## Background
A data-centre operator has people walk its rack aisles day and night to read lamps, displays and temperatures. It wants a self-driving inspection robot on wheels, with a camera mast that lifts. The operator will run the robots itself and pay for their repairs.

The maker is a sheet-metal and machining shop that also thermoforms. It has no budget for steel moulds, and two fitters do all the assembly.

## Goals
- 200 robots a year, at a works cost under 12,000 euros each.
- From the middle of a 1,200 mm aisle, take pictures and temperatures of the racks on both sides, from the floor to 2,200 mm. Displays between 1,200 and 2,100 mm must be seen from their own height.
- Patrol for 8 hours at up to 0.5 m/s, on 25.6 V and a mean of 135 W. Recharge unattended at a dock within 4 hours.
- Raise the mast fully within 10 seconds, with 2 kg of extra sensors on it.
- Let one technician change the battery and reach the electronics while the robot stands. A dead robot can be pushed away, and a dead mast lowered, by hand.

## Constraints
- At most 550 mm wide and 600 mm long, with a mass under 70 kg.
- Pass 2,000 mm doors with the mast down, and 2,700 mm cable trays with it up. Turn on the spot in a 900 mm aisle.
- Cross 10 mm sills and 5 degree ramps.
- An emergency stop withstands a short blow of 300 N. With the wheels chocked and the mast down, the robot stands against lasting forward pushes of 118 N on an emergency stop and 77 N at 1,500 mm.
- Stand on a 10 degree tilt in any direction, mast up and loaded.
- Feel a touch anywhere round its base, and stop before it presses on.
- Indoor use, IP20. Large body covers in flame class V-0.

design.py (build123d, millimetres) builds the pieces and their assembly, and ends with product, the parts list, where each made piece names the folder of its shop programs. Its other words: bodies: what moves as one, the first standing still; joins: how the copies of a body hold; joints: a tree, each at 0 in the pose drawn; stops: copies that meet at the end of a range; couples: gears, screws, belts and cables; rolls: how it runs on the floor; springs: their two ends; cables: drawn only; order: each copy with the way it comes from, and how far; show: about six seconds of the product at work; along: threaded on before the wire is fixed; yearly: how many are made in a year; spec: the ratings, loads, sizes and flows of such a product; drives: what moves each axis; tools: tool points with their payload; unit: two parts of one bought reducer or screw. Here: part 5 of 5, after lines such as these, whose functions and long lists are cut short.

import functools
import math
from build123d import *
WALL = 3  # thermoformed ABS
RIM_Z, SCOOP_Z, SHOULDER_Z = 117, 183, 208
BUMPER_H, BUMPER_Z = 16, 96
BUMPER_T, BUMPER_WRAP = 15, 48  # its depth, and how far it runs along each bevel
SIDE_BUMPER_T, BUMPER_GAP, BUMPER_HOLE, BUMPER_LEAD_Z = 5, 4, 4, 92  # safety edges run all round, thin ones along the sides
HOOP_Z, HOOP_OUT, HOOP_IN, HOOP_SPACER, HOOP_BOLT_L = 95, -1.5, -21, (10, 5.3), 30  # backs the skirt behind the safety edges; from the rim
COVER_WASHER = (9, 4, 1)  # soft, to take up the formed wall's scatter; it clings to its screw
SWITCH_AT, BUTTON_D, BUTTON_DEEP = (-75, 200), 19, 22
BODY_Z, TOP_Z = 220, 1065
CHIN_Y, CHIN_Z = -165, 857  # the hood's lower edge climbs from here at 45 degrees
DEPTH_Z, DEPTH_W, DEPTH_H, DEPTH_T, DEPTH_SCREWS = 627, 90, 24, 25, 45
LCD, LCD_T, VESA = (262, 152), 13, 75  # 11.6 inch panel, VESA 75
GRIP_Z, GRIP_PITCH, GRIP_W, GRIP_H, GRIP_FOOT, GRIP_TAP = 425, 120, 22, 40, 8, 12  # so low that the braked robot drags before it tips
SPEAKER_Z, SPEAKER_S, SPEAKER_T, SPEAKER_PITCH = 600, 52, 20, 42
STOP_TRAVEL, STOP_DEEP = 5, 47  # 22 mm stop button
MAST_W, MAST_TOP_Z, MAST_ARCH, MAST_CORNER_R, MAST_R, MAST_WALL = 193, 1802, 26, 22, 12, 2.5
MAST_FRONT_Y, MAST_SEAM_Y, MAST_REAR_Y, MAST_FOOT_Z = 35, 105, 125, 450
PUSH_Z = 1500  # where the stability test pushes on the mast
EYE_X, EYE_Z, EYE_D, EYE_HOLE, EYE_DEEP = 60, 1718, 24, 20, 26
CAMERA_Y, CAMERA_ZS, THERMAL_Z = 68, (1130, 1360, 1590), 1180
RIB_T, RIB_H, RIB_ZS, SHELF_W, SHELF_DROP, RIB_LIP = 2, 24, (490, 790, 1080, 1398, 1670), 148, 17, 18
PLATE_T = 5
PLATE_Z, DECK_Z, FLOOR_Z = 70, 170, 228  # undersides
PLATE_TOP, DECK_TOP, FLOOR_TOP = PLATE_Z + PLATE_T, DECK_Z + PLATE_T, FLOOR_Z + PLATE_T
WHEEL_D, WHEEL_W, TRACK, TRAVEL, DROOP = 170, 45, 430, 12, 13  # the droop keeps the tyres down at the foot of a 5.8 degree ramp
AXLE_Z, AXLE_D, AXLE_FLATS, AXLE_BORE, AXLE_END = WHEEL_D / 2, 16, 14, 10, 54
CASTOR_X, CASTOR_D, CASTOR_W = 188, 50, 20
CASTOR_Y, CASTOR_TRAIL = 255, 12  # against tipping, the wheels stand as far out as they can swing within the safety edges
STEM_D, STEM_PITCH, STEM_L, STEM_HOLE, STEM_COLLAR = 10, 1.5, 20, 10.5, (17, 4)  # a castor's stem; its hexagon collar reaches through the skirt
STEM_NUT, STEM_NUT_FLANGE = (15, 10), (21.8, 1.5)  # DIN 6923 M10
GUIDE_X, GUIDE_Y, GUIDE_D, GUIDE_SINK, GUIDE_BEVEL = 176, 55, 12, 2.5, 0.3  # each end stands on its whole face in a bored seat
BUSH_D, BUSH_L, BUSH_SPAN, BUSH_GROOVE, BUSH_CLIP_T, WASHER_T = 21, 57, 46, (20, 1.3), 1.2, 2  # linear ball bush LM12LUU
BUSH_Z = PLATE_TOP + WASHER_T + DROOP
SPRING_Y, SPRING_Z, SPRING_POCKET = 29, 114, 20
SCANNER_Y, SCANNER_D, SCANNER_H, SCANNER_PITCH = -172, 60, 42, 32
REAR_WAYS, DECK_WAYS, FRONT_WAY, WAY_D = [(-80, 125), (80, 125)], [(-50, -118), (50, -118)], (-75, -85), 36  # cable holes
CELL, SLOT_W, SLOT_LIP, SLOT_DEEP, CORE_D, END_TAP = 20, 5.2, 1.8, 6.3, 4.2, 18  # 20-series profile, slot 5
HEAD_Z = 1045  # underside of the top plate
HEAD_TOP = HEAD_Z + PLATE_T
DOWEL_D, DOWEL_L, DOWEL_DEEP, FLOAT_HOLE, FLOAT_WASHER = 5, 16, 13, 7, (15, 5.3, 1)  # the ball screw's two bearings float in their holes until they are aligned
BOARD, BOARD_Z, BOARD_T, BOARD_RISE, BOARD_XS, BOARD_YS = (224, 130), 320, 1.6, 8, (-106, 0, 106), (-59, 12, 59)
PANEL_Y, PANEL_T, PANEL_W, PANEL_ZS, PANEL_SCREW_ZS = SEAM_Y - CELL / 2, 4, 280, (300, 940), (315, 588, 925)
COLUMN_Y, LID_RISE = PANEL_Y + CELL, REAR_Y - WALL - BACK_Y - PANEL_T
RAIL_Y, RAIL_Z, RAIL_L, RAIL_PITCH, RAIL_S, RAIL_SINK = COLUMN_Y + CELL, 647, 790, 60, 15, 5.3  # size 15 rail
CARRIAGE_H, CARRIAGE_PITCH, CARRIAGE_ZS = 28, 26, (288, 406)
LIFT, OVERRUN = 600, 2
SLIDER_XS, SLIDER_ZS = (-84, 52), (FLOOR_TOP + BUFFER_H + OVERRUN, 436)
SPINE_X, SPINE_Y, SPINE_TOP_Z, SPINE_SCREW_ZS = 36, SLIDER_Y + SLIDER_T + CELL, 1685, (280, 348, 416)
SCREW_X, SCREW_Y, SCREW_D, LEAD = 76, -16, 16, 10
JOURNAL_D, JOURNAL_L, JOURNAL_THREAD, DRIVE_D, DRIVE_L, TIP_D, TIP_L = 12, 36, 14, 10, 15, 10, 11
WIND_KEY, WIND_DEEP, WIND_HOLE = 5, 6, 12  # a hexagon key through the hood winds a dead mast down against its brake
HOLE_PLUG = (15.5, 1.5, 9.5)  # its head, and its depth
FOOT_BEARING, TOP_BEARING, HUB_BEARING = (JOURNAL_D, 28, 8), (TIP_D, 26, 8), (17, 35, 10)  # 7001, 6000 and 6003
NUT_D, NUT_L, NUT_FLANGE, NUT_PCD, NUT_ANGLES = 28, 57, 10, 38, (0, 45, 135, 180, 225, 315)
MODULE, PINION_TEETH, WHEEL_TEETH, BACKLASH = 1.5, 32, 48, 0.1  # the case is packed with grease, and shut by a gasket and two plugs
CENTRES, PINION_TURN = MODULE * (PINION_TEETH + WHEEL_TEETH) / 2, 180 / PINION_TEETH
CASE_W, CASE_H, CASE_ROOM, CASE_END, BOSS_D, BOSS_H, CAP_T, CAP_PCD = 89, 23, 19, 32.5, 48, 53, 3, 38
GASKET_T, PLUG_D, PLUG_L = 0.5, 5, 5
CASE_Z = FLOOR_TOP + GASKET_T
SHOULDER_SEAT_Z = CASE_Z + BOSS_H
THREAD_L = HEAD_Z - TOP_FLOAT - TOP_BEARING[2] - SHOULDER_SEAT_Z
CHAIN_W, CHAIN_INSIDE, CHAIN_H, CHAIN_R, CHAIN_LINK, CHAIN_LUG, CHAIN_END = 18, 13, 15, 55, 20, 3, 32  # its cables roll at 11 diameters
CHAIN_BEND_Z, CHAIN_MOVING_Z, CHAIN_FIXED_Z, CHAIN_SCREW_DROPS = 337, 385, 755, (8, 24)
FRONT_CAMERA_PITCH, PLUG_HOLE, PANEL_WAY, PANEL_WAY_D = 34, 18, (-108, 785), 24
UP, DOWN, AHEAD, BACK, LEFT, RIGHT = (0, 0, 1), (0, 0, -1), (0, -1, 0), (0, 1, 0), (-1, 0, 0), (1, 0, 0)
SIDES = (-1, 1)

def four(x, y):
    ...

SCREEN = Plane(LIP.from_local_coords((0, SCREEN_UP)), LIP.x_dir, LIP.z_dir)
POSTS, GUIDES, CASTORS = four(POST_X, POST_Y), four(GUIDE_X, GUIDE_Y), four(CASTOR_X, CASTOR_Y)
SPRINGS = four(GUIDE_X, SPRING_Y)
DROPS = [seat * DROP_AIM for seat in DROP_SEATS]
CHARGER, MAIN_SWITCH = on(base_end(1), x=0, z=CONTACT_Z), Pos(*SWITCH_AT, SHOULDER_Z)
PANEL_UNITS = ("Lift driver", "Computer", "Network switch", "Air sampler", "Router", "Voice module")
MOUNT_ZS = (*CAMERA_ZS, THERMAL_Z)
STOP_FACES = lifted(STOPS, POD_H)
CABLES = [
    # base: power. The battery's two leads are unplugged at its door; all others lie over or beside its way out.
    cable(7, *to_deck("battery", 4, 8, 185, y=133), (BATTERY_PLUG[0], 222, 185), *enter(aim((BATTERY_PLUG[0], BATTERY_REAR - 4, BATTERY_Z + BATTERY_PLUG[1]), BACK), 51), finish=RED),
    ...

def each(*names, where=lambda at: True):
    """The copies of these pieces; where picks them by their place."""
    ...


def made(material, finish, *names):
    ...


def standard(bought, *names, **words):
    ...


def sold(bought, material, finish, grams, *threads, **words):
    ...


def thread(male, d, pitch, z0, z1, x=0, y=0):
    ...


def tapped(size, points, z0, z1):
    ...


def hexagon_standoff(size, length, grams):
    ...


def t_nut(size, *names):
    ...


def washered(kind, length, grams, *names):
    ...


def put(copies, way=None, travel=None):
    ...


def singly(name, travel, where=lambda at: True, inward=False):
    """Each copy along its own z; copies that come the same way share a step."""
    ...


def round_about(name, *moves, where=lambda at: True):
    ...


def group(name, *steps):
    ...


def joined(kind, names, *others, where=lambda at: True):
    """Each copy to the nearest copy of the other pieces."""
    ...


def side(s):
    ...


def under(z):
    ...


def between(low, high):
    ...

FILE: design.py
HUB_MOTOR = "hub servo motor 6.5 inch, 24 V 200 W, 5 N m, with 4.5 N m 6 W power-off brake on its own lead, Hall sensors, 1024-line encoder and solid tyre"
CASTOR = f"short-offset swivel castor for mobile robots, {CASTOR_D} x {CASTOR_W} rubber, offset {CASTOR_TRAIL}, stem M{STEM_D} x {STEM_L}, 40 kg"

LIFT_MOTOR = "closed-loop stepper motor NEMA 23, 1.2 N m, 3 A, with 24 V 1 N m power-off brake and 1000-line encoder"
BALL_SCREW = f"ball screw and nut 16 x 10, thread {THREAD_L:g} long, 10.8 kN"
PROFILE_RAIL = f"profile rail 15, standard, {RAIL_L} long, with two carriages, 11.4 kN"
FOOT_PAIR = "angular contact ball bearing 7001-2RS, 12 x 28 x 8"
RUBBER_BUFFER = "rubber buffer 20 x 30, one stud M6 x 6"
STOP_BUTTON = "emergency stop button 22 mm, 40 mm head, twist release, 2 NC"
TOUCH_SCREEN = "open-frame touch screen 11.6 inch, 1920 x 1080, USB-C, 12 V 8 W, VESA 75"
ROUTER = "wireless router 2.4 and 5 GHz, 12 V 4 W over Ethernet, with two antennas"
MAIN_BUTTON, START_BUTTON, RELEASE_BUTTON = "latching push switch 19 mm, 36 V 5 A", "momentary push button 19 mm, changeover, 36 V 2 A", "momentary push button 19 mm, 1 NO, 36 V 5 A"
DRAG_CHAIN = f"cable drag chain 9 x 13, bend radius {CHAIN_R}, 32 links, with end lugs and strain-relief combs"
SAFETY_EDGE = "safety edge {} x {}, {} long, {} overtravel, self-adhesive, plug-in ends, 8k2 in the last of a chain, up to 24 V"
LED_STRIP = "LED strip 5 wide, {} long, white, coated with clear polyurethane, 24 V {} W"
RANGE_EYE = "infrared range sensor M20, 5 V 0.3 W, with nut"

PIECES = {
    **made("ABS V0", "#101012 plastic", "Base front cover", "Base rear cover", "Skirt", "Hood", "Battery pad"),
    **made("ABS V0", "#e9e9ee plastic", "Front shell", "Rear shell", "Mast front cover", "Mast rear cover", "Service lid"),
    **made("acrylic", "#d8dadf plastic", "Front light band", "Rear light band"),
    **made("acrylic", "#0c0c0e plastic", "Pill panel"),
    **made("mild steel S235", "black paint", "Bottom plate"),
    **made("steel DC01", "black paint", "Battery tray", "Battery strap"),
    **made("steel DC01", "zinc steel", "Chain bracket"),
    **made("aluminium 5052-H32", "aluminium", "Deck", "Floor plate", "Top plate", "Equipment panel", "Camera bracket", "Bearing cap", "Mast rib", "Camera mount", "Low shell block", "Middle shell block", "High shell block",
           "Stop bridge", "Grip bridge", "Driver plate", "Board panel", "Low camera mount", "Bumper hoop", "Cover block"),
    **made("aluminium 5052-H32", "black paint", "Battery door"),
    **made("aluminium 6063-T6", "anodised aluminium", "Frame post", "Column", "Spine"),
    **made("aluminium 6061-T6", "anodised aluminium", "Chassis post", "Deck post", "Wheel carrier", "Gear case", "Nut block", "Bearing housing", "Slider"),
    **made("aluminium 6061-T6", "black anodised aluminium", "Lens ring", "Camera bezel"),
    **made("hardened shaft steel", "ground steel", "Guide"),
    **made("structural steel S355", "zinc steel", "Axle clamp"),
    **made("steel C45", "blackened steel", "Pinion", "Gear wheel", "Bearing spacer"),
    **made("spring steel", "zinc steel", "Spring"),
    **made("brass C360", "nickel", "Contact"),
    **made("rubber EPDM", "black rubber", "Stop washer"),
    **made("foam", "dark grey foam", "Battery cushion", "Duct seal"),
    **made("felt", "black felt", "Mast wiper"),
    **made("card", "dark grey card", "Case gasket"),  # oil-proof gasket paper
    **made("PA12", "dark grey plastic", "Contact backing", "Screen clamp", "Drop sensor holder", "Air duct"),
    **made("acetal (POM)", "yellow plastic", "Stop pod"),
    **made("FR4", "green", "Power board"),
    **standard("ISO4762 M3x10", "Scanner screw"), **standard("ISO4762 M3x12", "Contact screw"), **standard("ISO4762 M4x10", "Cover block screw"), **standard("ISO4762 M4x12", "Bearing cap screw", "Motor screw"),
    **standard("ISO4762 M4x14", "Rail screw"), **standard("ISO4762 M4x16", "Carriage screw"), **standard("ISO7380 M5x10", "Shell block screw", "Bridge screw"),
    **standard("ISO4762 M5x16", "Case screw", "Housing screw"), **standard("ISO4762 M5x20", "Frame screw", "Ball nut screw", "Grip screw"),
    **standard("ISO4762 M5x25", "Nut block screw"), **standard("ISO4762 M6x16", "Post screw", "Guide screw"), **standard("ISO4762 M6x20", "Clamp screw"),
    **standard("ISO4762 M6x80", "Floor screw"), **standard("ISO4762 M8x10", "Spring spigot"), **standard(f"ISO2338 {DOWEL_D}x{DOWEL_L}", "Column dowel"),
    **standard("ISO7380 M3x6", "Board screw", "Front camera screw"), **standard("ISO7380 M3x8", "Loudspeaker screw"),
    **standard("ISO7380 M4x6", "Unit screw", "Bracket screw", "Chain end screw", "Terminal screw"), **standard("ISO7380 M4x8", "Limit screw", "Chain screw", "Screen screw", "Driver plate screw"),
    **standard("ISO7380 M4x8", "Skirt screw", "Hood screw", finish="blackened steel"), **standard("ISO7380 M4x10", "Cover screw", finish="blackened steel"),
    **standard("ISO7380 M4x25", "Fan screw"), **standard("ISO7380 M4x10", "Shell screw", finish="stainless steel"),
    **standard("ISO7380 M4x8", "Lid screw", finish="stainless steel"), **standard("ISO7380 M4x12", "Strap screw"),
    **washered("button head screw", 8, 2.6, "Earth screw", "Tray screw", "Rib screw", "Camera hub screw", "Low mount screw"),
    **washered("button head screw", 10, 2.9, "Panel screw", "Board panel screw"), **washered("socket cap screw", 18, 4.6, "Spine screw"), **washered("socket cap screw", HOOP_BOLT_L, 6.5, "Hoop screw"),
    **standard("TAPPING 2.9x9.5", "Camera screw"), **standard("TAPPING 3.5x13", "Pod screw"), **standard("ISO4026 M4x6", "Set screw"),
    "Case plug": sold(f"screw plug M{PLUG_D} x {PLUG_L}, hexagon socket, precoated with a sealing and locking compound to DIN 267-27", "steel", "blackened steel", 0.5, thread(True, PLUG_D, 0.8, 0, -PLUG_L)),
    **standard("ISO10511 M4", "Fan nut"), **standard("ISO4035 M12x1", "Lock nut"), **standard("CLINCH M4", "Clinch nut", "Tray nut"),
    **standard("BEARING 6000", "Top bearing inner ring", "Top bearing outer ring"),
    **t_nut(4, "Rail nut", "Limit nut"), **t_nut(5, "Panel nut", "Shell block nut", "Bridge nut", "Spine nut", "Board panel nut", "Low mount nut"),
    "Mast screw": sold("countersunk tapping screw ISO 7050 2.9 x 9.5", "steel", "zinc steel", 0.4, thread(True, 2.9, -1.1, -1.35, -9.5)),
    **{name: sold("heavy washer DIN 7349, 6.4 x 17 x 3", "steel", "zinc steel", 4.6) for name in ("Guide washer", "Floor washer")},
    **{name: sold("large or penny washer ISO7093 M5, 15 x 1, zinc steel", "mild steel", "zinc steel", 1.2) for name in ("Case washer", "Housing washer")},
    **{name: sold("slotted spring pin ISO 8752 3 x 16, heavy duty, 6.32 kN", "spring steel", "oiled spring steel", 0.5) for name in ("Post pin", "Spine pin")},
    "Board standoff": hexagon_standoff(3, BOARD_RISE, 1.8),
    "Lid standoff": hexagon_standoff(4, LID_RISE, 19.5),
    "Cover washer": sold("self-retaining washer {1} x {0} x {2}, EPDM 80 Shore A".format(*COVER_WASHER), "rubber EPDM", "black rubber", 0.1),
    "Cover standoff": hexagon_standoff(4, SHOULDER_Z - WALL - DECK_TOP, 10.8),
    "Hood standoff": hexagon_standoff(4, TOP_Z - WALL - HEAD_TOP, 4.3),
    "Hoop spacer": sold(f"aluminium round spacer M5 x {HOOP_Z - PLATE_TOP}, plain, outside {HOOP_SPACER[0]}", "aluminium", "aluminium", 3),
    "Hood plug": sold(f"hole plug {WIND_HOLE} mm, flat head {HOLE_PLUG[0]}, panel 0.8 to 3.2", "PA6", "black plastic", 0.6),
    "Bush": sold("linear ball bush 12 x 21 x 57, long, 657 N", "bearing steel", "ground steel", 80),
    "Bush circlip": sold("shaft circlip DIN 471 21 x 1.2, groove 20 x 1.3", "spring steel", "blackened steel", 1.4),
    "Grip": sold(f"bridge handle, {GRIP_PITCH} centres, counterbored for M5", "PA6-GF30", "black plastic", 62),
    "Cable clip": sold("self-adhesive cable clip 22 x 14", "PA6", "white plastic", 1.2),
    "Buffer": sold(RUBBER_BUFFER, "rubber", "black rubber", 10),
    "Buffer stud": sold(RUBBER_BUFFER, "steel", "zinc steel", 6, thread(True, 6, 1, 0, -PLATE_T - 1)),
    "Grommet": sold(f"rubber grommet for a {WAY_D} mm hole, {PLATE_T} mm panel", "rubber", "black rubber", 3),
    "Panel grommet": sold(f"rubber grommet for a {PANEL_WAY_D} mm hole, {PANEL_T} mm panel", "rubber", "black rubber", 1.5),
    "Circlip": sold("shaft circlip DIN 471 10 x 1, groove 9.6 x 1.1", "spring steel", "blackened steel", 0.4),
    "Hub axle": sold(HUB_MOTOR, "steel", "bright steel", 100),
    "Hub stator": sold(HUB_MOTOR, "electrical steel", "grey steel", 790),
    "Hub winding": sold(HUB_MOTOR, "copper", "copper", 420),
    "Hub encoder": sold(HUB_MOTOR, "FR4", "green plastic", 12),
    "Hub brake": sold(HUB_MOTOR, "steel", "zinc steel", 165),
    "Hub magnets": sold(HUB_MOTOR, "neodymium", "nickel", 185),
    "Hub rotor": sold(HUB_MOTOR, "aluminium with a steel flux ring", "black paint", 690),
    "Hub cover": sold(HUB_MOTOR, "aluminium", "black paint", 150),
    "Hub bearing inner ring": sold(HUB_MOTOR, "bearing steel", "bright steel", 13),
    "Hub bearing outer ring": sold(HUB_MOTOR, "bearing steel", "bright steel", 26),
    "Tyre": sold(HUB_MOTOR, "rubber", "dark grey rubber", 390),
    "Castor plate": sold(CASTOR, "steel", "zinc steel", 48, thread(True, STEM_D, STEM_PITCH, 0, STEM_L)),
    "Castor fork": sold(CASTOR, "steel", "zinc steel", 93),
    "Castor wheel": sold(CASTOR, "rubber", "dark grey rubber", 33),
    "Castor nut": sold(f"flange nut M{STEM_D}, smooth, class 8, zinc plated, DIN 6923, with thread lock", "steel", "zinc steel", 13, thread(False, STEM_D, STEM_PITCH, 0, STEM_NUT[1])),
    "Static strap": sold("conductive rubber earthing strap, 20 x 2", "rubber", "black rubber", 6),
    "Lift motor": sold(LIFT_MOTOR, "steel", "black paint", 540),
    "Lift rotor": sold(LIFT_MOTOR, "steel", "bright steel", 220),
    "Lift brake": sold(LIFT_MOTOR, "steel", "zinc steel", 380),
    "Lift encoder": sold(LIFT_MOTOR, "PA6", "black plastic", 45),
    "Ball screw": sold(BALL_SCREW, "bearing steel", "bright steel", 1130, thread(True, SCREW_D, LEAD, 0, THREAD_L), thread(True, JOURNAL_D, 1, -JOURNAL_L, JOURNAL_THREAD - JOURNAL_L)),
    "Ball nut": sold(BALL_SCREW, "bearing steel", "grey steel", 241, thread(False, SCREW_D, LEAD, -NUT_FLANGE, NUT_L - NUT_FLANGE)),
    "Foot bearing inner ring": sold(FOOT_PAIR, "bearing steel", "bright steel", 7),
    "Foot bearing outer ring": sold(FOOT_PAIR, "bearing steel", "bright steel", 15),
    "Rail": sold(PROFILE_RAIL, "bearing steel", "ground steel", 1145),
    "Carriage": sold(PROFILE_RAIL, "bearing steel", "ground steel", 180, *tapped(4, four(CARRIAGE_PITCH / 2, CARRIAGE_PITCH / 2), CARRIAGE_H, CARRIAGE_H - 5)),
    "Drag chain": sold(DRAG_CHAIN, "PA6", "black plastic", 78),
    "Drag chain end": sold(DRAG_CHAIN, "PA6", "black plastic", 3, *tapped(4, [(0, -drop) for drop in CHAIN_SCREW_DROPS], 0, -CHAIN_LUG)),
    "Limit switch": sold("inductive proximity sensor, block type, 5 mm range, 24 V", "PBT", "orange plastic", 25),
    "Battery": sold("LiFePO4 battery pack 25.6 V 50 Ah, with protection board, thermistor, charge gauge on CAN, handle and XT60 socket", "ABS", "dark blue plastic", 10500),
    "Wheel driver": sold("two-channel hub servo driver, 24 V, 15 A a channel, CAN", "aluminium", "black anodised aluminium", 450),
    "Inertial unit": sold("inertial measuring unit, 9 axes, 5 V 0.2 W", "aluminium", "red anodised aluminium", 35),
    "Converter": sold("DC-DC converter 24 V to 12 V 15 A, with four fused outputs", "aluminium", "aluminium", 280),
    "Lift driver": sold("closed-loop stepper driver 24 V 5 A, with brake output and limit inputs, CAN", "aluminium", "black anodised aluminium", 300),
    "Computer": sold("fanless industrial computer 12 V 35 W, with CAN", "aluminium", "grey anodised aluminium", 2100),
    "Network switch": sold("Ethernet switch, 4 ports with passive power over Ethernet, 12 V 3 W", "steel", "dark grey paint", 350),
    "Air sampler": sold("air sampling unit for dust, smoke, temperature and humidity, with its own blower, USB, 5 V 2 W", "aluminium", "light grey paint", 420),
    "Router": sold(ROUTER, "steel", "dark grey paint", 250),
    "Antenna": sold(ROUTER, "TPE", "black plastic", 8),
    "Voice module": sold("voice module with microphone and amplifier, USB, 5 V 3 W", "ABS", "black plastic", 90),
    "Camera hub": sold("camera hub, 12 USB ports and 4 light outputs to Ethernet, 12 V 5 W", "aluminium", "black anodised aluminium", 190),
    "Laser scanner": sold("planar laser scanner, 25 m, 12 V 3 W over Ethernet", "PC", "#08080a plastic", 170, *tapped(3, four(SCANNER_PITCH / 2, SCANNER_PITCH / 2), 0, 6)),
    "Drop sensor": sold("time-of-flight floor sensor 8 mm, 8 x 8 zones over 45 degrees, RS-485, 5 V 0.2 W", "ABS", "dark grey plastic", 3),
    "Top eye": sold("time-of-flight range sensor 8 mm, 8 x 8 zones over 45 degrees, USB, 5 V 0.3 W", "ABS", "#101012 plastic", 3),
    "Sonar": sold("ultrasonic range sensor, two transducers, RS-485, 5 V 0.1 W", "aluminium", "aluminium", 16),
    "Lamp": sold("LED indicator 6 mm, white, 24 V 0.2 W", "PC", "white plastic", 2),
    "Dock eye": sold("infrared receiver 8 mm for a dock's beacon, RS-485, 5 V 0.1 W", "ABS", "#101012 plastic", 3),
    "Front LED strip": sold(LED_STRIP.format(910, 2), "polyurethane", "white plastic", 12),
    "Rear LED strip": sold(LED_STRIP.format(405, 1), "polyurethane", "white plastic", 5),
    "Front bumper": sold(SAFETY_EDGE.format(BUMPER_H, BUMPER_T, 520, 10), "rubber EPDM", "black rubber", 81),
    "Side bumper": sold(SAFETY_EDGE.format(BUMPER_H, SIDE_BUMPER_T, 505, 2.5), "rubber EPDM", "black rubber", 36),
    **{f"{hand} rear bumper": sold(SAFETY_EDGE.format(BUMPER_H, BUMPER_T, 150, 10), "rubber EPDM", "black rubber", 24) for hand in ("Left", "Right")},
    "Door bumper": sold(SAFETY_EDGE.format(BUMPER_H, BUMPER_T, 200, 10), "rubber EPDM", "black rubber", 31),
    "Main switch": sold(MAIN_BUTTON, "stainless steel", "stainless steel", 18, thread(True, BUTTON_D, 1, 0, -14)),
    "Main switch nut": sold(MAIN_BUTTON, "brass", "nickel", 3, thread(False, BUTTON_D, 1, 0, 3)),
    "Start button": sold(START_BUTTON, "stainless steel", "stainless steel", 18, thread(True, BUTTON_D, 1, 0, -14)),
    "Start button nut": sold(START_BUTTON, "brass", "nickel", 3, thread(False, BUTTON_D, 1, 0, 3)),
    "Release button": sold(RELEASE_BUTTON, "stainless steel", "stainless steel", 18, thread(True, BUTTON_D, 1, 0, -14)),
    "Release button nut": sold(RELEASE_BUTTON, "brass", "nickel", 3, thread(False, BUTTON_D, 1, 0, 3)),
    "Stop button body": sold(STOP_BUTTON, "PA6", "black plastic", 14, thread(True, 22, 1.5, -13, -0.5)),
    "Stop button head": sold(STOP_BUTTON, "PA6", "red plastic", 14),
    "Stop button nut": sold(STOP_BUTTON, "PA6", "grey plastic", 4, thread(False, 22, 1.5, -8, -2)),
    "Stop button contacts": sold(STOP_BUTTON, "PA6", "grey plastic", 28),
    "Fan": sold("axial fan 80 x 80 x 15, 24 V 2 W, 50 m3/h", "PBT", "black plastic", 58),
    "Loudspeaker": sold("boxed loudspeaker 52 x 52, 4 ohm 3 W", "ABS", "black plastic", 60, *tapped(3, four(SPEAKER_PITCH / 2, SPEAKER_PITCH / 2), 0, -6)),
    "Screen glass": sold(TOUCH_SCREEN, "glass", "#14161c plastic", 200),
    "Screen panel": sold(TOUCH_SCREEN, "steel", "zinc steel", 620, *tapped(4, four(VESA / 2, VESA / 2), -LCD_T, 5 - LCD_T)),
    "Front camera": sold("wide-angle camera module, USB, 5 V 1.5 W", "aluminium", "black plastic", 55, *tapped(3, four(FRONT_CAMERA_PITCH / 2, FRONT_CAMERA_PITCH / 2), 0, 5)),
    "Lens dome": sold("smoked glass dome window, 38 mm", "glass", "smoked glass", 7),
    "Depth camera": sold("stereo depth camera 90 x 24 x 25, USB, 5 V 2 W", "aluminium", "#111114 plastic", 72, *tapped(3, [(s * DEPTH_SCREWS / 2, 0) for s in SIDES], 0, 5)),
    "Rack camera": sold("board camera 38 x 38, 8 megapixels, M12 lens, field 100 degrees upright, USB, 5 V 1 W", "aluminium", "black plastic", 32),
    "Thermal camera": sold("thermal camera core 256 x 192 on a 38 x 38 board, field 90 degrees upright, USB, 5 V 0.7 W", "aluminium", "black plastic", 36),
    "Camera window": sold("coated glass window 20 x 1.5", "glass", "clear", 1.2),
    "Thermal window": sold("coated germanium window 20 x 1.5", "germanium", "smoked glass", 2.5),
    "Light bar": sold("LED light bar 140 x 10 with diffuser, 12 V 3 W", "PC", "white plastic", 28),
    "Mast eye": sold(RANGE_EYE, "PBT", "#101012 plastic", 16, thread(True, EYE_HOLE, 1, 0, -EYE_DEEP)),
    "Mast eye nut": sold(RANGE_EYE, "PBT", "black plastic", 1, thread(False, EYE_HOLE, 1, 0, 3)),
}

HUB_FIXED = ("Hub axle", "Hub stator", "Hub winding", "Hub encoder", "Hub brake", "Hub bearing inner ring")
HUB_TURNING = ("Tyre", "Hub rotor", "Hub cover", "Hub magnets", "Hub bearing outer ring")
MAST = ("Slider", "Carriage", "Carriage screw", "Ball nut", "Ball nut screw", "Nut block", "Nut block screw", "Drag chain end", "Chain bracket", "Chain end screw", "Clinch nut", "Spine", "Spine screw", "Spine nut",
        "Spine pin", "Mast rib", "Camera mount", "Rib screw", "Camera hub", "Camera hub screw", "Mast front cover", "Mast rear cover", "Mast screw", "Light bar", "Mast eye", "Mast eye nut", "Top eye")
CAMERA_PIECES, GLAZING_PIECES = ("Rack camera", "Thermal camera", "Camera screw"), ("Camera bezel", "Camera window", "Thermal window")
IN_MAST, IN_BODY = between(HEAD_Z, MAST_TOP_Z), under(HEAD_Z)
WHEELS = [(1, -1, "left"), (2, 1, "right")]
CORNERS = list(enumerate(("front left", "front right", "rear left", "rear right"), 1))


def carrier_steps(s, hand):
    here = side(s)
    return group(f"{hand} carrier", put(each("Wheel carrier", where=here)), *singly("Bush", 55, here),
                 *[put(each("Bush circlip", where=lambda at: here(at) and (at.Z - BUSH_Z - BUSH_L / 2) * k > 0), (0, 0, k), 10) for k in SIDES], put(each(*HUB_FIXED, *HUB_TURNING, where=here), DOWN, 40),
                 put(each("Axle clamp", where=here), DOWN, 20), *singly("Clamp screw", 25, here))


def glazing_steps(where):
    return [step for name in GLAZING_PIECES for step in singly(name, 8, where)]


def camera_steps(where):
    return [step for name in CAMERA_PIECES for step in singly(name, 35, where)]


def drop_sensor_steps(half):
    return [put([f"@drop sensor {k}"], -Plane(place).z_dir, 12) for k, place in enumerate(DROPS, 1) if place.position.Y * half > 0]


def on_posts(name, travel=HEAD_Z - FLOOR_TOP):
    """Slot nuts slide down from the top of their profile."""
    return put(each(name), UP, travel)


hidden_by_carriage = lambda at: any(abs(at.Z - z) < 35 for z in CARRIAGE_ZS)
ORDER = [
    put(each("Bottom plate")), put(each("Chassis post", "Guide"), UP, 20), *singly("Post screw", 20),
    *singly("Guide washer", 10, under(PLATE_Z + 1)), *singly("Guide screw", 20, under(PLATE_Z)),
    put(each("Skirt"), DOWN, 120), *singly("Skirt screw", 12), put(each("Castor plate", "Castor fork", "Castor wheel"), DOWN, 30), *singly("Castor nut", 40),
    group("hoop", put(each("Bumper hoop")), put(each("Cover block"), UP, 10), *singly("Cover block screw", 15)), put(each("Hoop spacer"), UP, 20), put(["@hoop"], UP, 110), *singly("Hoop screw", 35),
    put(each("Front bumper"), AHEAD, 60), put(each("Left rear bumper", "Right rear bumper"), BACK, 60),
    *[put([copy], (s, 0, 0), 30) for copy, s in zip(each("Side bumper"), SIDES)],
    put(each("Static strap"), DOWN, 20), *singly("Earth screw", 15),
    group("tray", put(each("Battery tray")), *singly("Tray nut", 5), put(each("Battery pad"), UP, 40)), put(["@tray"], DOWN, 40), *singly("Tray screw", 40),
    group("wheel driver", put(each("Driver plate")), put(each("Wheel driver"), UP, 10), *singly("Unit screw", 40, under(DECK_Z))), put(["@wheel driver"], DOWN, 45), *singly("Driver plate screw", 12),
    # The guides' screws are tightened once the carriers run on them.
    put(each("Stop washer"), UP, 110), *[carrier_steps(s, hand) for _, s, hand in WHEELS], put(["@left carrier"], UP, 180), put(["@right carrier"], UP, 180), put(each("Spring"), UP, 60),
    group("deck", put(each("Deck")), put(each("Buffer", "Buffer stud", where=under(DECK_TOP)), DOWN, 10), *singly("Spring spigot", 15), put(each("Laser scanner", "Inertial unit"), UP, 10), *singly("Scanner screw", 12),
          *singly("Unit screw", 20, between(DECK_Z, FLOOR_Z)), *singly("Grommet", 10, under(FLOOR_Z))),
    put(["@deck"], UP, 60), *singly("Guide washer", 10, between(DECK_Z, FLOOR_Z)), *singly("Guide screw", 20, between(DECK_Z, FLOOR_Z)), put(each("Deck post", "Cover standoff"), UP, 25),
    group("screw", put(each("Ball screw", "Ball nut")), put(each("Nut block"), UP, 700), *singly("Ball nut screw", 25), put(each("Bearing cap"), DOWN, 60),
          *[put([f"Foot bearing inner ring-{k}", f"Foot bearing outer ring-{k}"], DOWN, 60) for k in (1, 2)], put(each("Bearing spacer"), DOWN, 45), *[put([nut], DOWN, 35) for nut in each("Lock nut")],
          put(each("Top bearing inner ring", "Top bearing outer ring"), UP, 15), put(each("Circlip"), UP, 6)),
    group("lift drive", put(each("Gear case")), put(["@screw"], UP, 60), *singly("Bearing cap screw", 15), put(each("Gear wheel"), DOWN, 25),
          put(each("Lift motor", "Lift rotor", "Lift brake", "Lift encoder"), UP, 30), *singly("Motor screw", 120), put(each("Pinion"), DOWN, 25), *singly("Set screw", 45), *singly("Case plug", 10)),
    group("column", put(each("Column")), on_posts("Rail nut"), on_posts("Limit nut"), put(each("Panel nut", where=lambda at: abs(at.X) < CELL), UP, HEAD_Z - FLOOR_TOP), put(each("Rail", "Carriage"), BACK, 20),
          *singly("Rail screw", 25, lambda at: not hidden_by_carriage(at)), {**put(each("Rail screw", where=hidden_by_carriage), BACK, 25), "aside": {copy: [0, 0, RAIL_PITCH] for copy in each("Carriage")}},
          *singly("Limit switch", 10), *singly("Limit screw", 20), *singly("Column dowel", 15, inward=True)),
    group("chain", put(each("Drag chain", "Drag chain end")), group("chain bracket", put(each("Chain bracket")), *singly("Clinch nut", 5)), put(["@chain bracket"], RIGHT, 40), *singly("Chain end screw", 10)),
    group("camera bracket", put(each("Camera bracket")), put(each("Front camera", "Depth camera"), AHEAD, 10), *singly("Front camera screw", 10)),
    group("panel", put(each("Equipment panel")), *singly("Panel grommet", 10), put(each(*PANEL_UNITS, "Antenna"), AHEAD, 10), *singly("Unit screw", 75, between(PANEL_ZS[0], HEAD_Z)),
          put(["@camera bracket"], AHEAD, 80), *singly("Bracket screw", 110), *singly("Air duct", 10), *singly("Duct seal", 10)),
    group("top", put(each("Top plate")), put(each("Bearing housing"), DOWN, 10), *singly("Housing washer", 5), *singly("Housing screw", 20), put(["Buffer-5", "Buffer stud-5"], DOWN, 15), *singly("Hood standoff", 12)),
    group("mast front", put(each("Mast front cover")), *glazing_steps(IN_MAST), *singly("Light bar", 8, inward=True), *singly("Mast eye", 30), *singly("Mast eye nut", 30), *singly("Top eye", 20)),
    group("mast", put(each("Spine")), put(each("Spine nut"), UP, SPINE_TOP_Z - SLIDER_ZS[0]), *singly("Spine pin", 20), put(each("Slider"), AHEAD, 10), *singly("Spine screw", 20),
          put(each("Camera mount", "Camera hub"), BACK, 60), *singly("Rib screw", 15, lambda at: round(at.Z) in MOUNT_ZS), *singly("Camera hub screw", 35),
          put(each("Mast rib"), BACK, 60), *singly("Rib screw", 45, lambda at: round(at.Z) in RIB_ZS),
          *camera_steps(IN_MAST), put(["@mast front"], AHEAD, 100), put(each("Mast rear cover"), BACK, 30), *singly("Mast screw", 18)),
    group("body", put(each("Floor plate")), *singly("Grommet", 10, between(FLOOR_Z, HEAD_Z)), put(each("Buffer", "Buffer stud", where=between(FLOOR_Z, PANEL_ZS[0])), UP, 10),
          put(each("Converter"), UP, 10), *singly("Unit screw", 40, between(FLOOR_Z, PANEL_ZS[0])), put(each("Case gasket"), UP, 10), put(["@lift drive"], UP, 40), *singly("Case washer", 5), *singly("Case screw", 20),
          put(["@column"], UP, 20), put(each("Frame post"), UP, 20), *singly("Frame screw", 25, under(FLOOR_TOP)),
          put(each("Panel nut", "Shell block nut", where=lambda at: abs(at.X) > CELL), UP, HEAD_Z - FLOOR_TOP), on_posts("Board panel nut"), on_posts("Bridge nut"), on_posts("Low mount nut"), *singly("Post pin", 20),
          put(["@panel"], UP, HEAD_Z - FLOOR_TOP), *singly("Panel screw", 80), put(["@chain"], BACK, 140), *singly("Chain screw", 20),
          put(["@top"], UP, 40), *singly("Frame screw", 25, between(HEAD_Z, TOP_Z)), put(["@mast"], BACK, 140), *singly("Carriage screw", 60), *singly("Nut block screw", 30),
          # The nut aligns the screw with the rail: the case screws, loose until now, are tightened with the mast down, and the housing screws with the mast up.
          *[put(each("Low shell block", "Middle shell block", "High shell block", where=side(s)), (s, 0, 0), 10) for s in SIDES], *singly("Shell block screw", 45),
          put(each("Stop bridge", "Grip bridge"), BACK, 90), *singly("Bridge screw", 80),
          *[put(each("Low camera mount")[k:k + 1], (s, 0, 0), 30) for k, s in enumerate(SIDES)], *singly("Low mount screw", 15), *camera_steps(IN_BODY),
          put(each("Board panel"), BACK, 70), *singly("Board panel screw", 15), *singly("Board standoff", 10), *singly("Lid standoff", 12)),
    put(["@body"], UP, 20), *[round_about(name, (0, 0, rise), (s * 60, 0, 0), where=side(s)) for name, rise in (("Floor washer", 5), ("Floor screw", 85)) for s in SIDES],
    group("front shell", put(each("Front shell")), *singly("Pill panel", 10), *singly("Lens ring", 10), *singly("Lens dome", 10)),
    put(["@front shell"], AHEAD, 240),
    group("stop pods", put(each("Stop pod")), put(each("Stop button body", "Stop button head"), BACK, 20), put(each("Stop button nut"), AHEAD, 30), put(each("Stop button contacts"), AHEAD, 30)),
    group("rear shell", put(each("Rear shell")), put(each("Fan", "Loudspeaker"), AHEAD, 10), *singly("Fan screw", 40), *singly("Fan nut", 12), *singly("Loudspeaker screw", 12),
          put(["@stop pods"], BACK, 30), *singly("Pod screw", 25), *singly("Start button", 30), *singly("Start button nut", 25), *singly("Release button", 30), *singly("Release button nut", 25),
          *singly("Cable clip", 10), *glazing_steps(IN_BODY)),
    put(["@rear shell"], BACK, 240), *singly("Shell screw", 18), *singly("Grip", 10), *singly("Grip screw", 55),
    group("hood", put(each("Hood")), put(each("Mast wiper"), DOWN, 80), put(each("Screen glass", "Screen panel"), SCREEN.z_dir, 25), *singly("Screen clamp", 15, inward=True), *singly("Screen screw", 12),
          *singly("Hood plug", 12)),
    put(["@hood"], UP, MAST_TOP_Z - CHIN_Z + 10), *singly("Hood screw", 12),
    # What is opened or changed in service goes on last, to the robot as it stands.
    *[group(f"drop sensor {k}", put([f"Drop sensor holder-{k}"]), put([f"Drop sensor-{k}"], -Plane(place).z_dir, 20)) for k, place in enumerate(DROPS, 1)],
    group("base front", put(each("Base front cover")), *drop_sensor_steps(-1), *singly("Sonar", 10, lambda at: at.Y < 0, inward=True), *singly("Lamp", 20),
          group("front band", put(each("Front light band")), put(each("Front LED strip"), UP, 10)), put(["@front band"], DOWN, 20)),
    group("base rear", put(each("Base rear cover")), *drop_sensor_steps(1), round_about("Sonar", Plane(CHARGER).z_dir * -20, (0, -15, 0), (0, 0, -70), where=lambda at: at.Y > 0),
          *singly("Contact backing", 10, inward=True), *singly("Contact", 15), *singly("Contact screw", 20), *singly("Terminal screw", 20), *singly("Dock eye", 20), *singly("Main switch", 30), *singly("Main switch nut", 25),
          *[step for k in (1, 2) for step in (group(f"rear band {k}", put([f"Rear light band-{k}"]), put([f"Rear LED strip-{k}"], UP, 10)), put([f"@rear band {k}"], DOWN, 20))]),
    put(["@base front"], AHEAD, 250), put(["@base rear"], BACK, 300), *singly("Cover washer", 5), *singly("Cover screw", 14),
    put(each("Power board"), BACK, 60), *singly("Board screw", 60), *singly("Service lid", 10), *singly("Lid screw", 12),
    put(each("Battery"), BACK, 360), group("strap", put(each("Battery strap")), *singly("Battery cushion", 10)), put(["@strap"], BACK, 90),
    group("door", put(each("Battery door")), put(each("Door bumper"), BACK, 10)), put(["@door"], BACK, 25), *singly("Strap screw", 15),
]

product = {
    "name": "Data-centre inspection robot",
    "yearly": 200,
    "pieces": PIECES,
    "bodies": {
        "base": ["Bottom plate-1"],
        **{f"{hand} carrier": each("Wheel carrier", "Axle clamp", "Clamp screw", "Bush", "Bush circlip", *HUB_FIXED, where=side(s)) for _, s, hand in WHEELS},
        **{f"{hand} wheel": each(*HUB_TURNING, where=side(s)) for _, s, hand in WHEELS},
        **{f"{corner} fork": [f"Castor fork-{k}"] for k, corner in CORNERS},
        **{f"{corner} castor": [f"Castor wheel-{k}"] for k, corner in CORNERS},
        "mast": each(*MAST) + each(*CAMERA_PIECES, *GLAZING_PIECES, where=IN_MAST),
        "lift screw": each("Ball screw", "Foot bearing inner ring", "Bearing spacer", "Lock nut", "Gear wheel", "Top bearing inner ring", "Circlip") + ["Set screw-1"],
        "lift rotor": ["Lift rotor-1", "Pinion-1", "Set screw-2"],
        **{f"stop head {k}": [f"Stop button head-{k}"] for k in (1, 2)},
    },
    "joins": [
        *joined("snap", ["Bush circlip"], "Bush"), *joined("press", ["Clinch nut"], "Chain bracket"), *joined("press", ["Tray nut"], "Battery tray"), *joined("snap", ["Circlip"], "Ball screw"),
        *joined("press", ["Column dowel"], "Column"), *joined("press", ["Post pin"], "Frame post"), *joined("press", ["Spine pin"], "Spine"),
        *joined("snap", ["Grommet"], "Deck")[:2], *joined("snap", ["Grommet"], "Floor plate")[2:], *joined("snap", ["Panel grommet"], "Equipment panel"),
        *joined("glue", ["Front bumper", "Side bumper", "Left rear bumper", "Right rear bumper"], "Skirt"), *joined("glue", ["Door bumper"], "Battery door"), *joined("snap", ["Hood plug"], "Hood"),
        *joined("glue", ["Front light band", "Lamp"], "Base front cover"), *joined("glue", ["Sonar", "Drop sensor holder"], "Base front cover", where=lambda at: at.Y < 0),
        *joined("glue", ["Rear light band", "Dock eye"], "Base rear cover"), *joined("glue", ["Sonar", "Drop sensor holder"], "Base rear cover", where=lambda at: at.Y > 0),
        *joined("glue", ["Front LED strip"], "Front light band"), *joined("glue", ["Rear LED strip"], "Rear light band"), *joined("glue", ["Battery pad"], "Battery tray"),
        *joined("glue", ["Stop washer"], "Bottom plate"), *joined("glue", ["Battery cushion"], "Battery strap"), *joined("glue", ["Drop sensor"], "Drop sensor holder"),
        *joined("glue", ["Air duct"], "Air sampler"), *joined("glue", ["Duct seal"], "Air duct"), *joined("glue", ["Cable clip", "Camera bezel"], "Rear shell", where=IN_BODY),
        *joined("glue", ["Pill panel"], "Front shell"), *joined("glue", ["Lens ring"], "Pill panel"), *joined("glue", ["Lens dome"], "Lens ring"), *joined("glue", ["Screen glass", "Mast wiper"], "Hood"),
        *joined("glue", ["Camera bezel", "Light bar", "Top eye"], "Mast front cover", where=IN_MAST), *joined("glue", ["Camera window", "Thermal window"], "Camera bezel"),
    ],

    "joints": [
        # A wheel droops only where the floor dips; on a level floor it runs from 0 up. The range holds both
        *[{"name": f"{hand} suspension", "type": "slide", "on": "base", "moves": f"{hand} carrier", "at": [s * GUIDE_X, GUIDE_Y, BUSH_Z + BUSH_L / 2], "axis": [0, 0, 1], "range": [-DROOP, TRAVEL]} for _, s, hand in WHEELS],
        *[{"name": f"{hand} wheel", "type": "hinge", "on": f"{hand} carrier", "moves": f"{hand} wheel", "at": [s * TRACK / 2, 0, AXLE_Z], "axis": [1, 0, 0]} for _, s, hand in WHEELS],
        *[{"name": f"{corner} swivel", "type": "hinge", "on": "base", "moves": f"{corner} fork", "at": [*CASTORS[k - 1], PLATE_Z - 10], "axis": [0, 0, 1]} for k, corner in CORNERS],
        *[{"name": f"{corner} castor", "type": "hinge", "on": f"{corner} fork", "moves": f"{corner} castor", "at": [CASTORS[k - 1][0], CASTORS[k - 1][1] + CASTOR_TRAIL, CASTOR_D / 2], "axis": [1, 0, 0]} for k, corner in CORNERS],
        {"name": "lift", "type": "slide", "on": "base", "moves": "mast", "at": [0, RAIL_Y + RAIL_S / 2, CARRIAGE_ZS[0]], "axis": [0, 0, 1], "range": [-OVERRUN, LIFT + OVERRUN]},
        {"name": "lift screw", "type": "hinge", "on": "base", "moves": "lift screw", "at": [SCREW_X, SCREW_Y, SHOULDER_SEAT_Z - FOOT_BEARING[2]], "axis": [0, 0, 1]},
        {"name": "lift rotor", "type": "hinge", "on": "base", "moves": "lift rotor", "at": [SCREW_X, SCREW_Y - CENTRES, CASE_Z + CASE_H], "axis": [0, 0, 1]},
        # A stop button latches when pressed and is freed by a twist; only the push is a joint here
        *[{"name": f"stop {k}", "type": "slide", "on": "base", "moves": f"stop head {k}", "at": list(place.position), "axis": [0, -1, 0], "range": [0, STOP_TRAVEL]} for k, place in enumerate(STOP_FACES, 1)],
    ],
    "stops": [
        *[{"joint": f"{hand} suspension", "at": -DROOP, "between": [f"Bush-{k}", f"Stop washer-{k}"]} for k, _, hand in WHEELS],
        *[{"joint": f"{hand} suspension", "at": TRAVEL, "between": [f"Wheel carrier-{k}", f"Buffer-{k}"]} for k, _, hand in WHEELS],
        {"joint": "lift", "at": -OVERRUN, "between": ["Spine-1", "Buffer-3"]},
        {"joint": "lift", "at": LIFT + OVERRUN, "between": ["Nut block-1", "Buffer-5"]},
        *[{"joint": f"stop {k}", "at": STOP_TRAVEL, "between": [f"Stop button head-{k}", f"Stop button body-{k}"]} for k in (1, 2)],
    ],
    "couples": [
        # The motor drives the gears, and these the screw; the list runs from the lift back to the motor
        {"follows": "lift screw", "drive": "lift", "ratio": -360 / LEAD, "between": ["Ball screw-1", "Ball nut-1"], "unit": True},
        {"follows": "lift rotor", "drive": "lift screw", "ratio": -WHEEL_TEETH / PINION_TEETH, "between": ["Pinion-1", "Gear wheel-1"]},
    ],
    "springs": [{"copy": f"Spring-{k}", "from": ["left carrier" if x < 0 else "right carrier", [x, y, SPRING_Z]], "to": ["base", [x, y, DECK_Z]]} for k, (x, y) in enumerate(SPRINGS, 1)],
    "rolls": {"along": [0, -1, 0], "wheels": [[f"{hand} wheel", f"Tyre-{k}"] for k, _, hand in WHEELS] + [[f"{corner} castor", f"Castor wheel-{k}"] for k, corner in CORNERS]},
    # The wheels are ramped at 0.5 m/s2. They creep at 0.1 m/s in reverse, with the mast off its lower limit switch, and within 300 of what scanner or sonars see;
    # from there they stop in 8, inside the overtravel of the front and rear edges. A turn on the spot runs at 0.2 rad/s, and stops inside that of the side edges.
    # The power board's controller checks these speeds on CAN against sonars and limit switch, apart from the computer, and drops the stop relays if one is passed.
    # The lift rises only as far as the top eye sees room, and its driver is set to trip at 200 N.
    "drives": [
        *[{"joint": f"{hand} wheel", "by": [f"Hub stator-{k}", f"Hub magnets-{k}"], "rated": 5, "peak": 12, "speed": 340, "brake": True} for k, _, hand in WHEELS],
        {"joint": "lift", "by": ["Lift motor-1", "Lift rotor-1"], "rated": 480, "peak": 950, "speed": 75, "brake": True},
    ],
    "tools": [{"on": "Spine-1", "at": [0, CAMERA_Y, SPINE_TOP_Z], "payload_kg": 2}],
    # 25.6 V from the battery, 25 A fuse, precharge and both stop relays: wheel driver (8 A a motor); through a 5 A fuse the lift driver (3 A); through a relay both wheel brakes (0.5 A).
    # 25.6 V, 10 A fuse: through the main switch and a self-holding relay the board, lamps, LED strips and fans (0.6 A); through a relay the converter (4 A). Both let go at 10 % of charge.
    # Ahead of the switch, through the release button while it is held, both wheel brakes: a stopped, switched-off or run-down robot can be pushed, on the last 128 Wh or on a hand charger.
    # 28.8 V, 20 A from the dock, whose fingers reach over the rear edge: contacts, 25 A fuse and an ideal diode straight to the battery. It charges in 3 h, also flat or switched off, and never feeds the contacts.
    # 12 V, 15 A from the converter: computer, screen, network switch (which feeds router and scanner) and, up the drag chain, the camera hub.
    # 5 V, 0.5 A from the power board: sonars, drop sensors and dock eyes (RS-485), inertial unit; 3.3 V: the safety edges, as a front and a rear zone. 5 V from USB: cameras, range eyes, air sampler, voice module.
    # Hub motors, Hall sensors and encoders: the wheel driver, one cable each through the axle, beside the brake's lead. Lift motor, brake, encoder and limit switches: the lift driver.
    # CAN joins power board, the battery's gauge, both drivers and computer. Either stop button drops two force-guided latch relays, and these the stop relays; all three brakes close.
    # Only a fresh push of the start button sets the latches again, and the board tests both stop relays before it closes them.
    # A pressed edge or its broken lead drops the stop and brake relays directly, and leaves the latches set: the board may bridge that zone for 4 s, to creep away from what it has met.
    "cables": CABLES,
    "order": ORDER,  # screws in metal and set screws go in with thread-locking compound; cables are laid and tied as their units go in
    "show": [
        {"move": {"roll": 500}, "seconds": 1.5},
        {"move": {"lift": LIFT}, "seconds": 2},
        {"light": True, "seconds": 0.5},
        {"move": {"lift": 0}, "seconds": 1.5},
        {"move": {"roll": 900}, "seconds": 1},
    ],
    "spec": {
        "size": [540, None, MAST_TOP_Z], "grams": 58000,
        # The mean draw on patrol: converter 88, brakes 9, drivers 10, travel and lift 13, board, lights and fans 15; 8 h take 84 % of the battery.
        "volts": 25.6, "watts": 135, "run_hours": 8, "ip": 20,
        "loads": [
            # Strength: a palm's short blow on a stop button, which pod, shell and bridges bear. The robot rocks and settles; it does not stand against so much as a lasting push.
            {"on": "Stop pod-1", "newtons": 300, "way": list(AHEAD), "at": [round(v, 1) for v in STOP_FACES[0].position]},
            # Stability: slow, lasting pushes ahead, one at a time, with the mast lowered and the castors chocked: a fifth of its weight on a stop button, and 13 % on the mast.
            {"on": "Stop pod-2", "newtons": 118, "way": list(AHEAD), "at": [round(v, 1) for v in STOP_FACES[1].position]},
            {"on": "Mast rear cover-1", "newtons": 77, "way": list(AHEAD), "at": [0, MAST_REAR_Y, PUSH_Z]},
        ],
    },
}
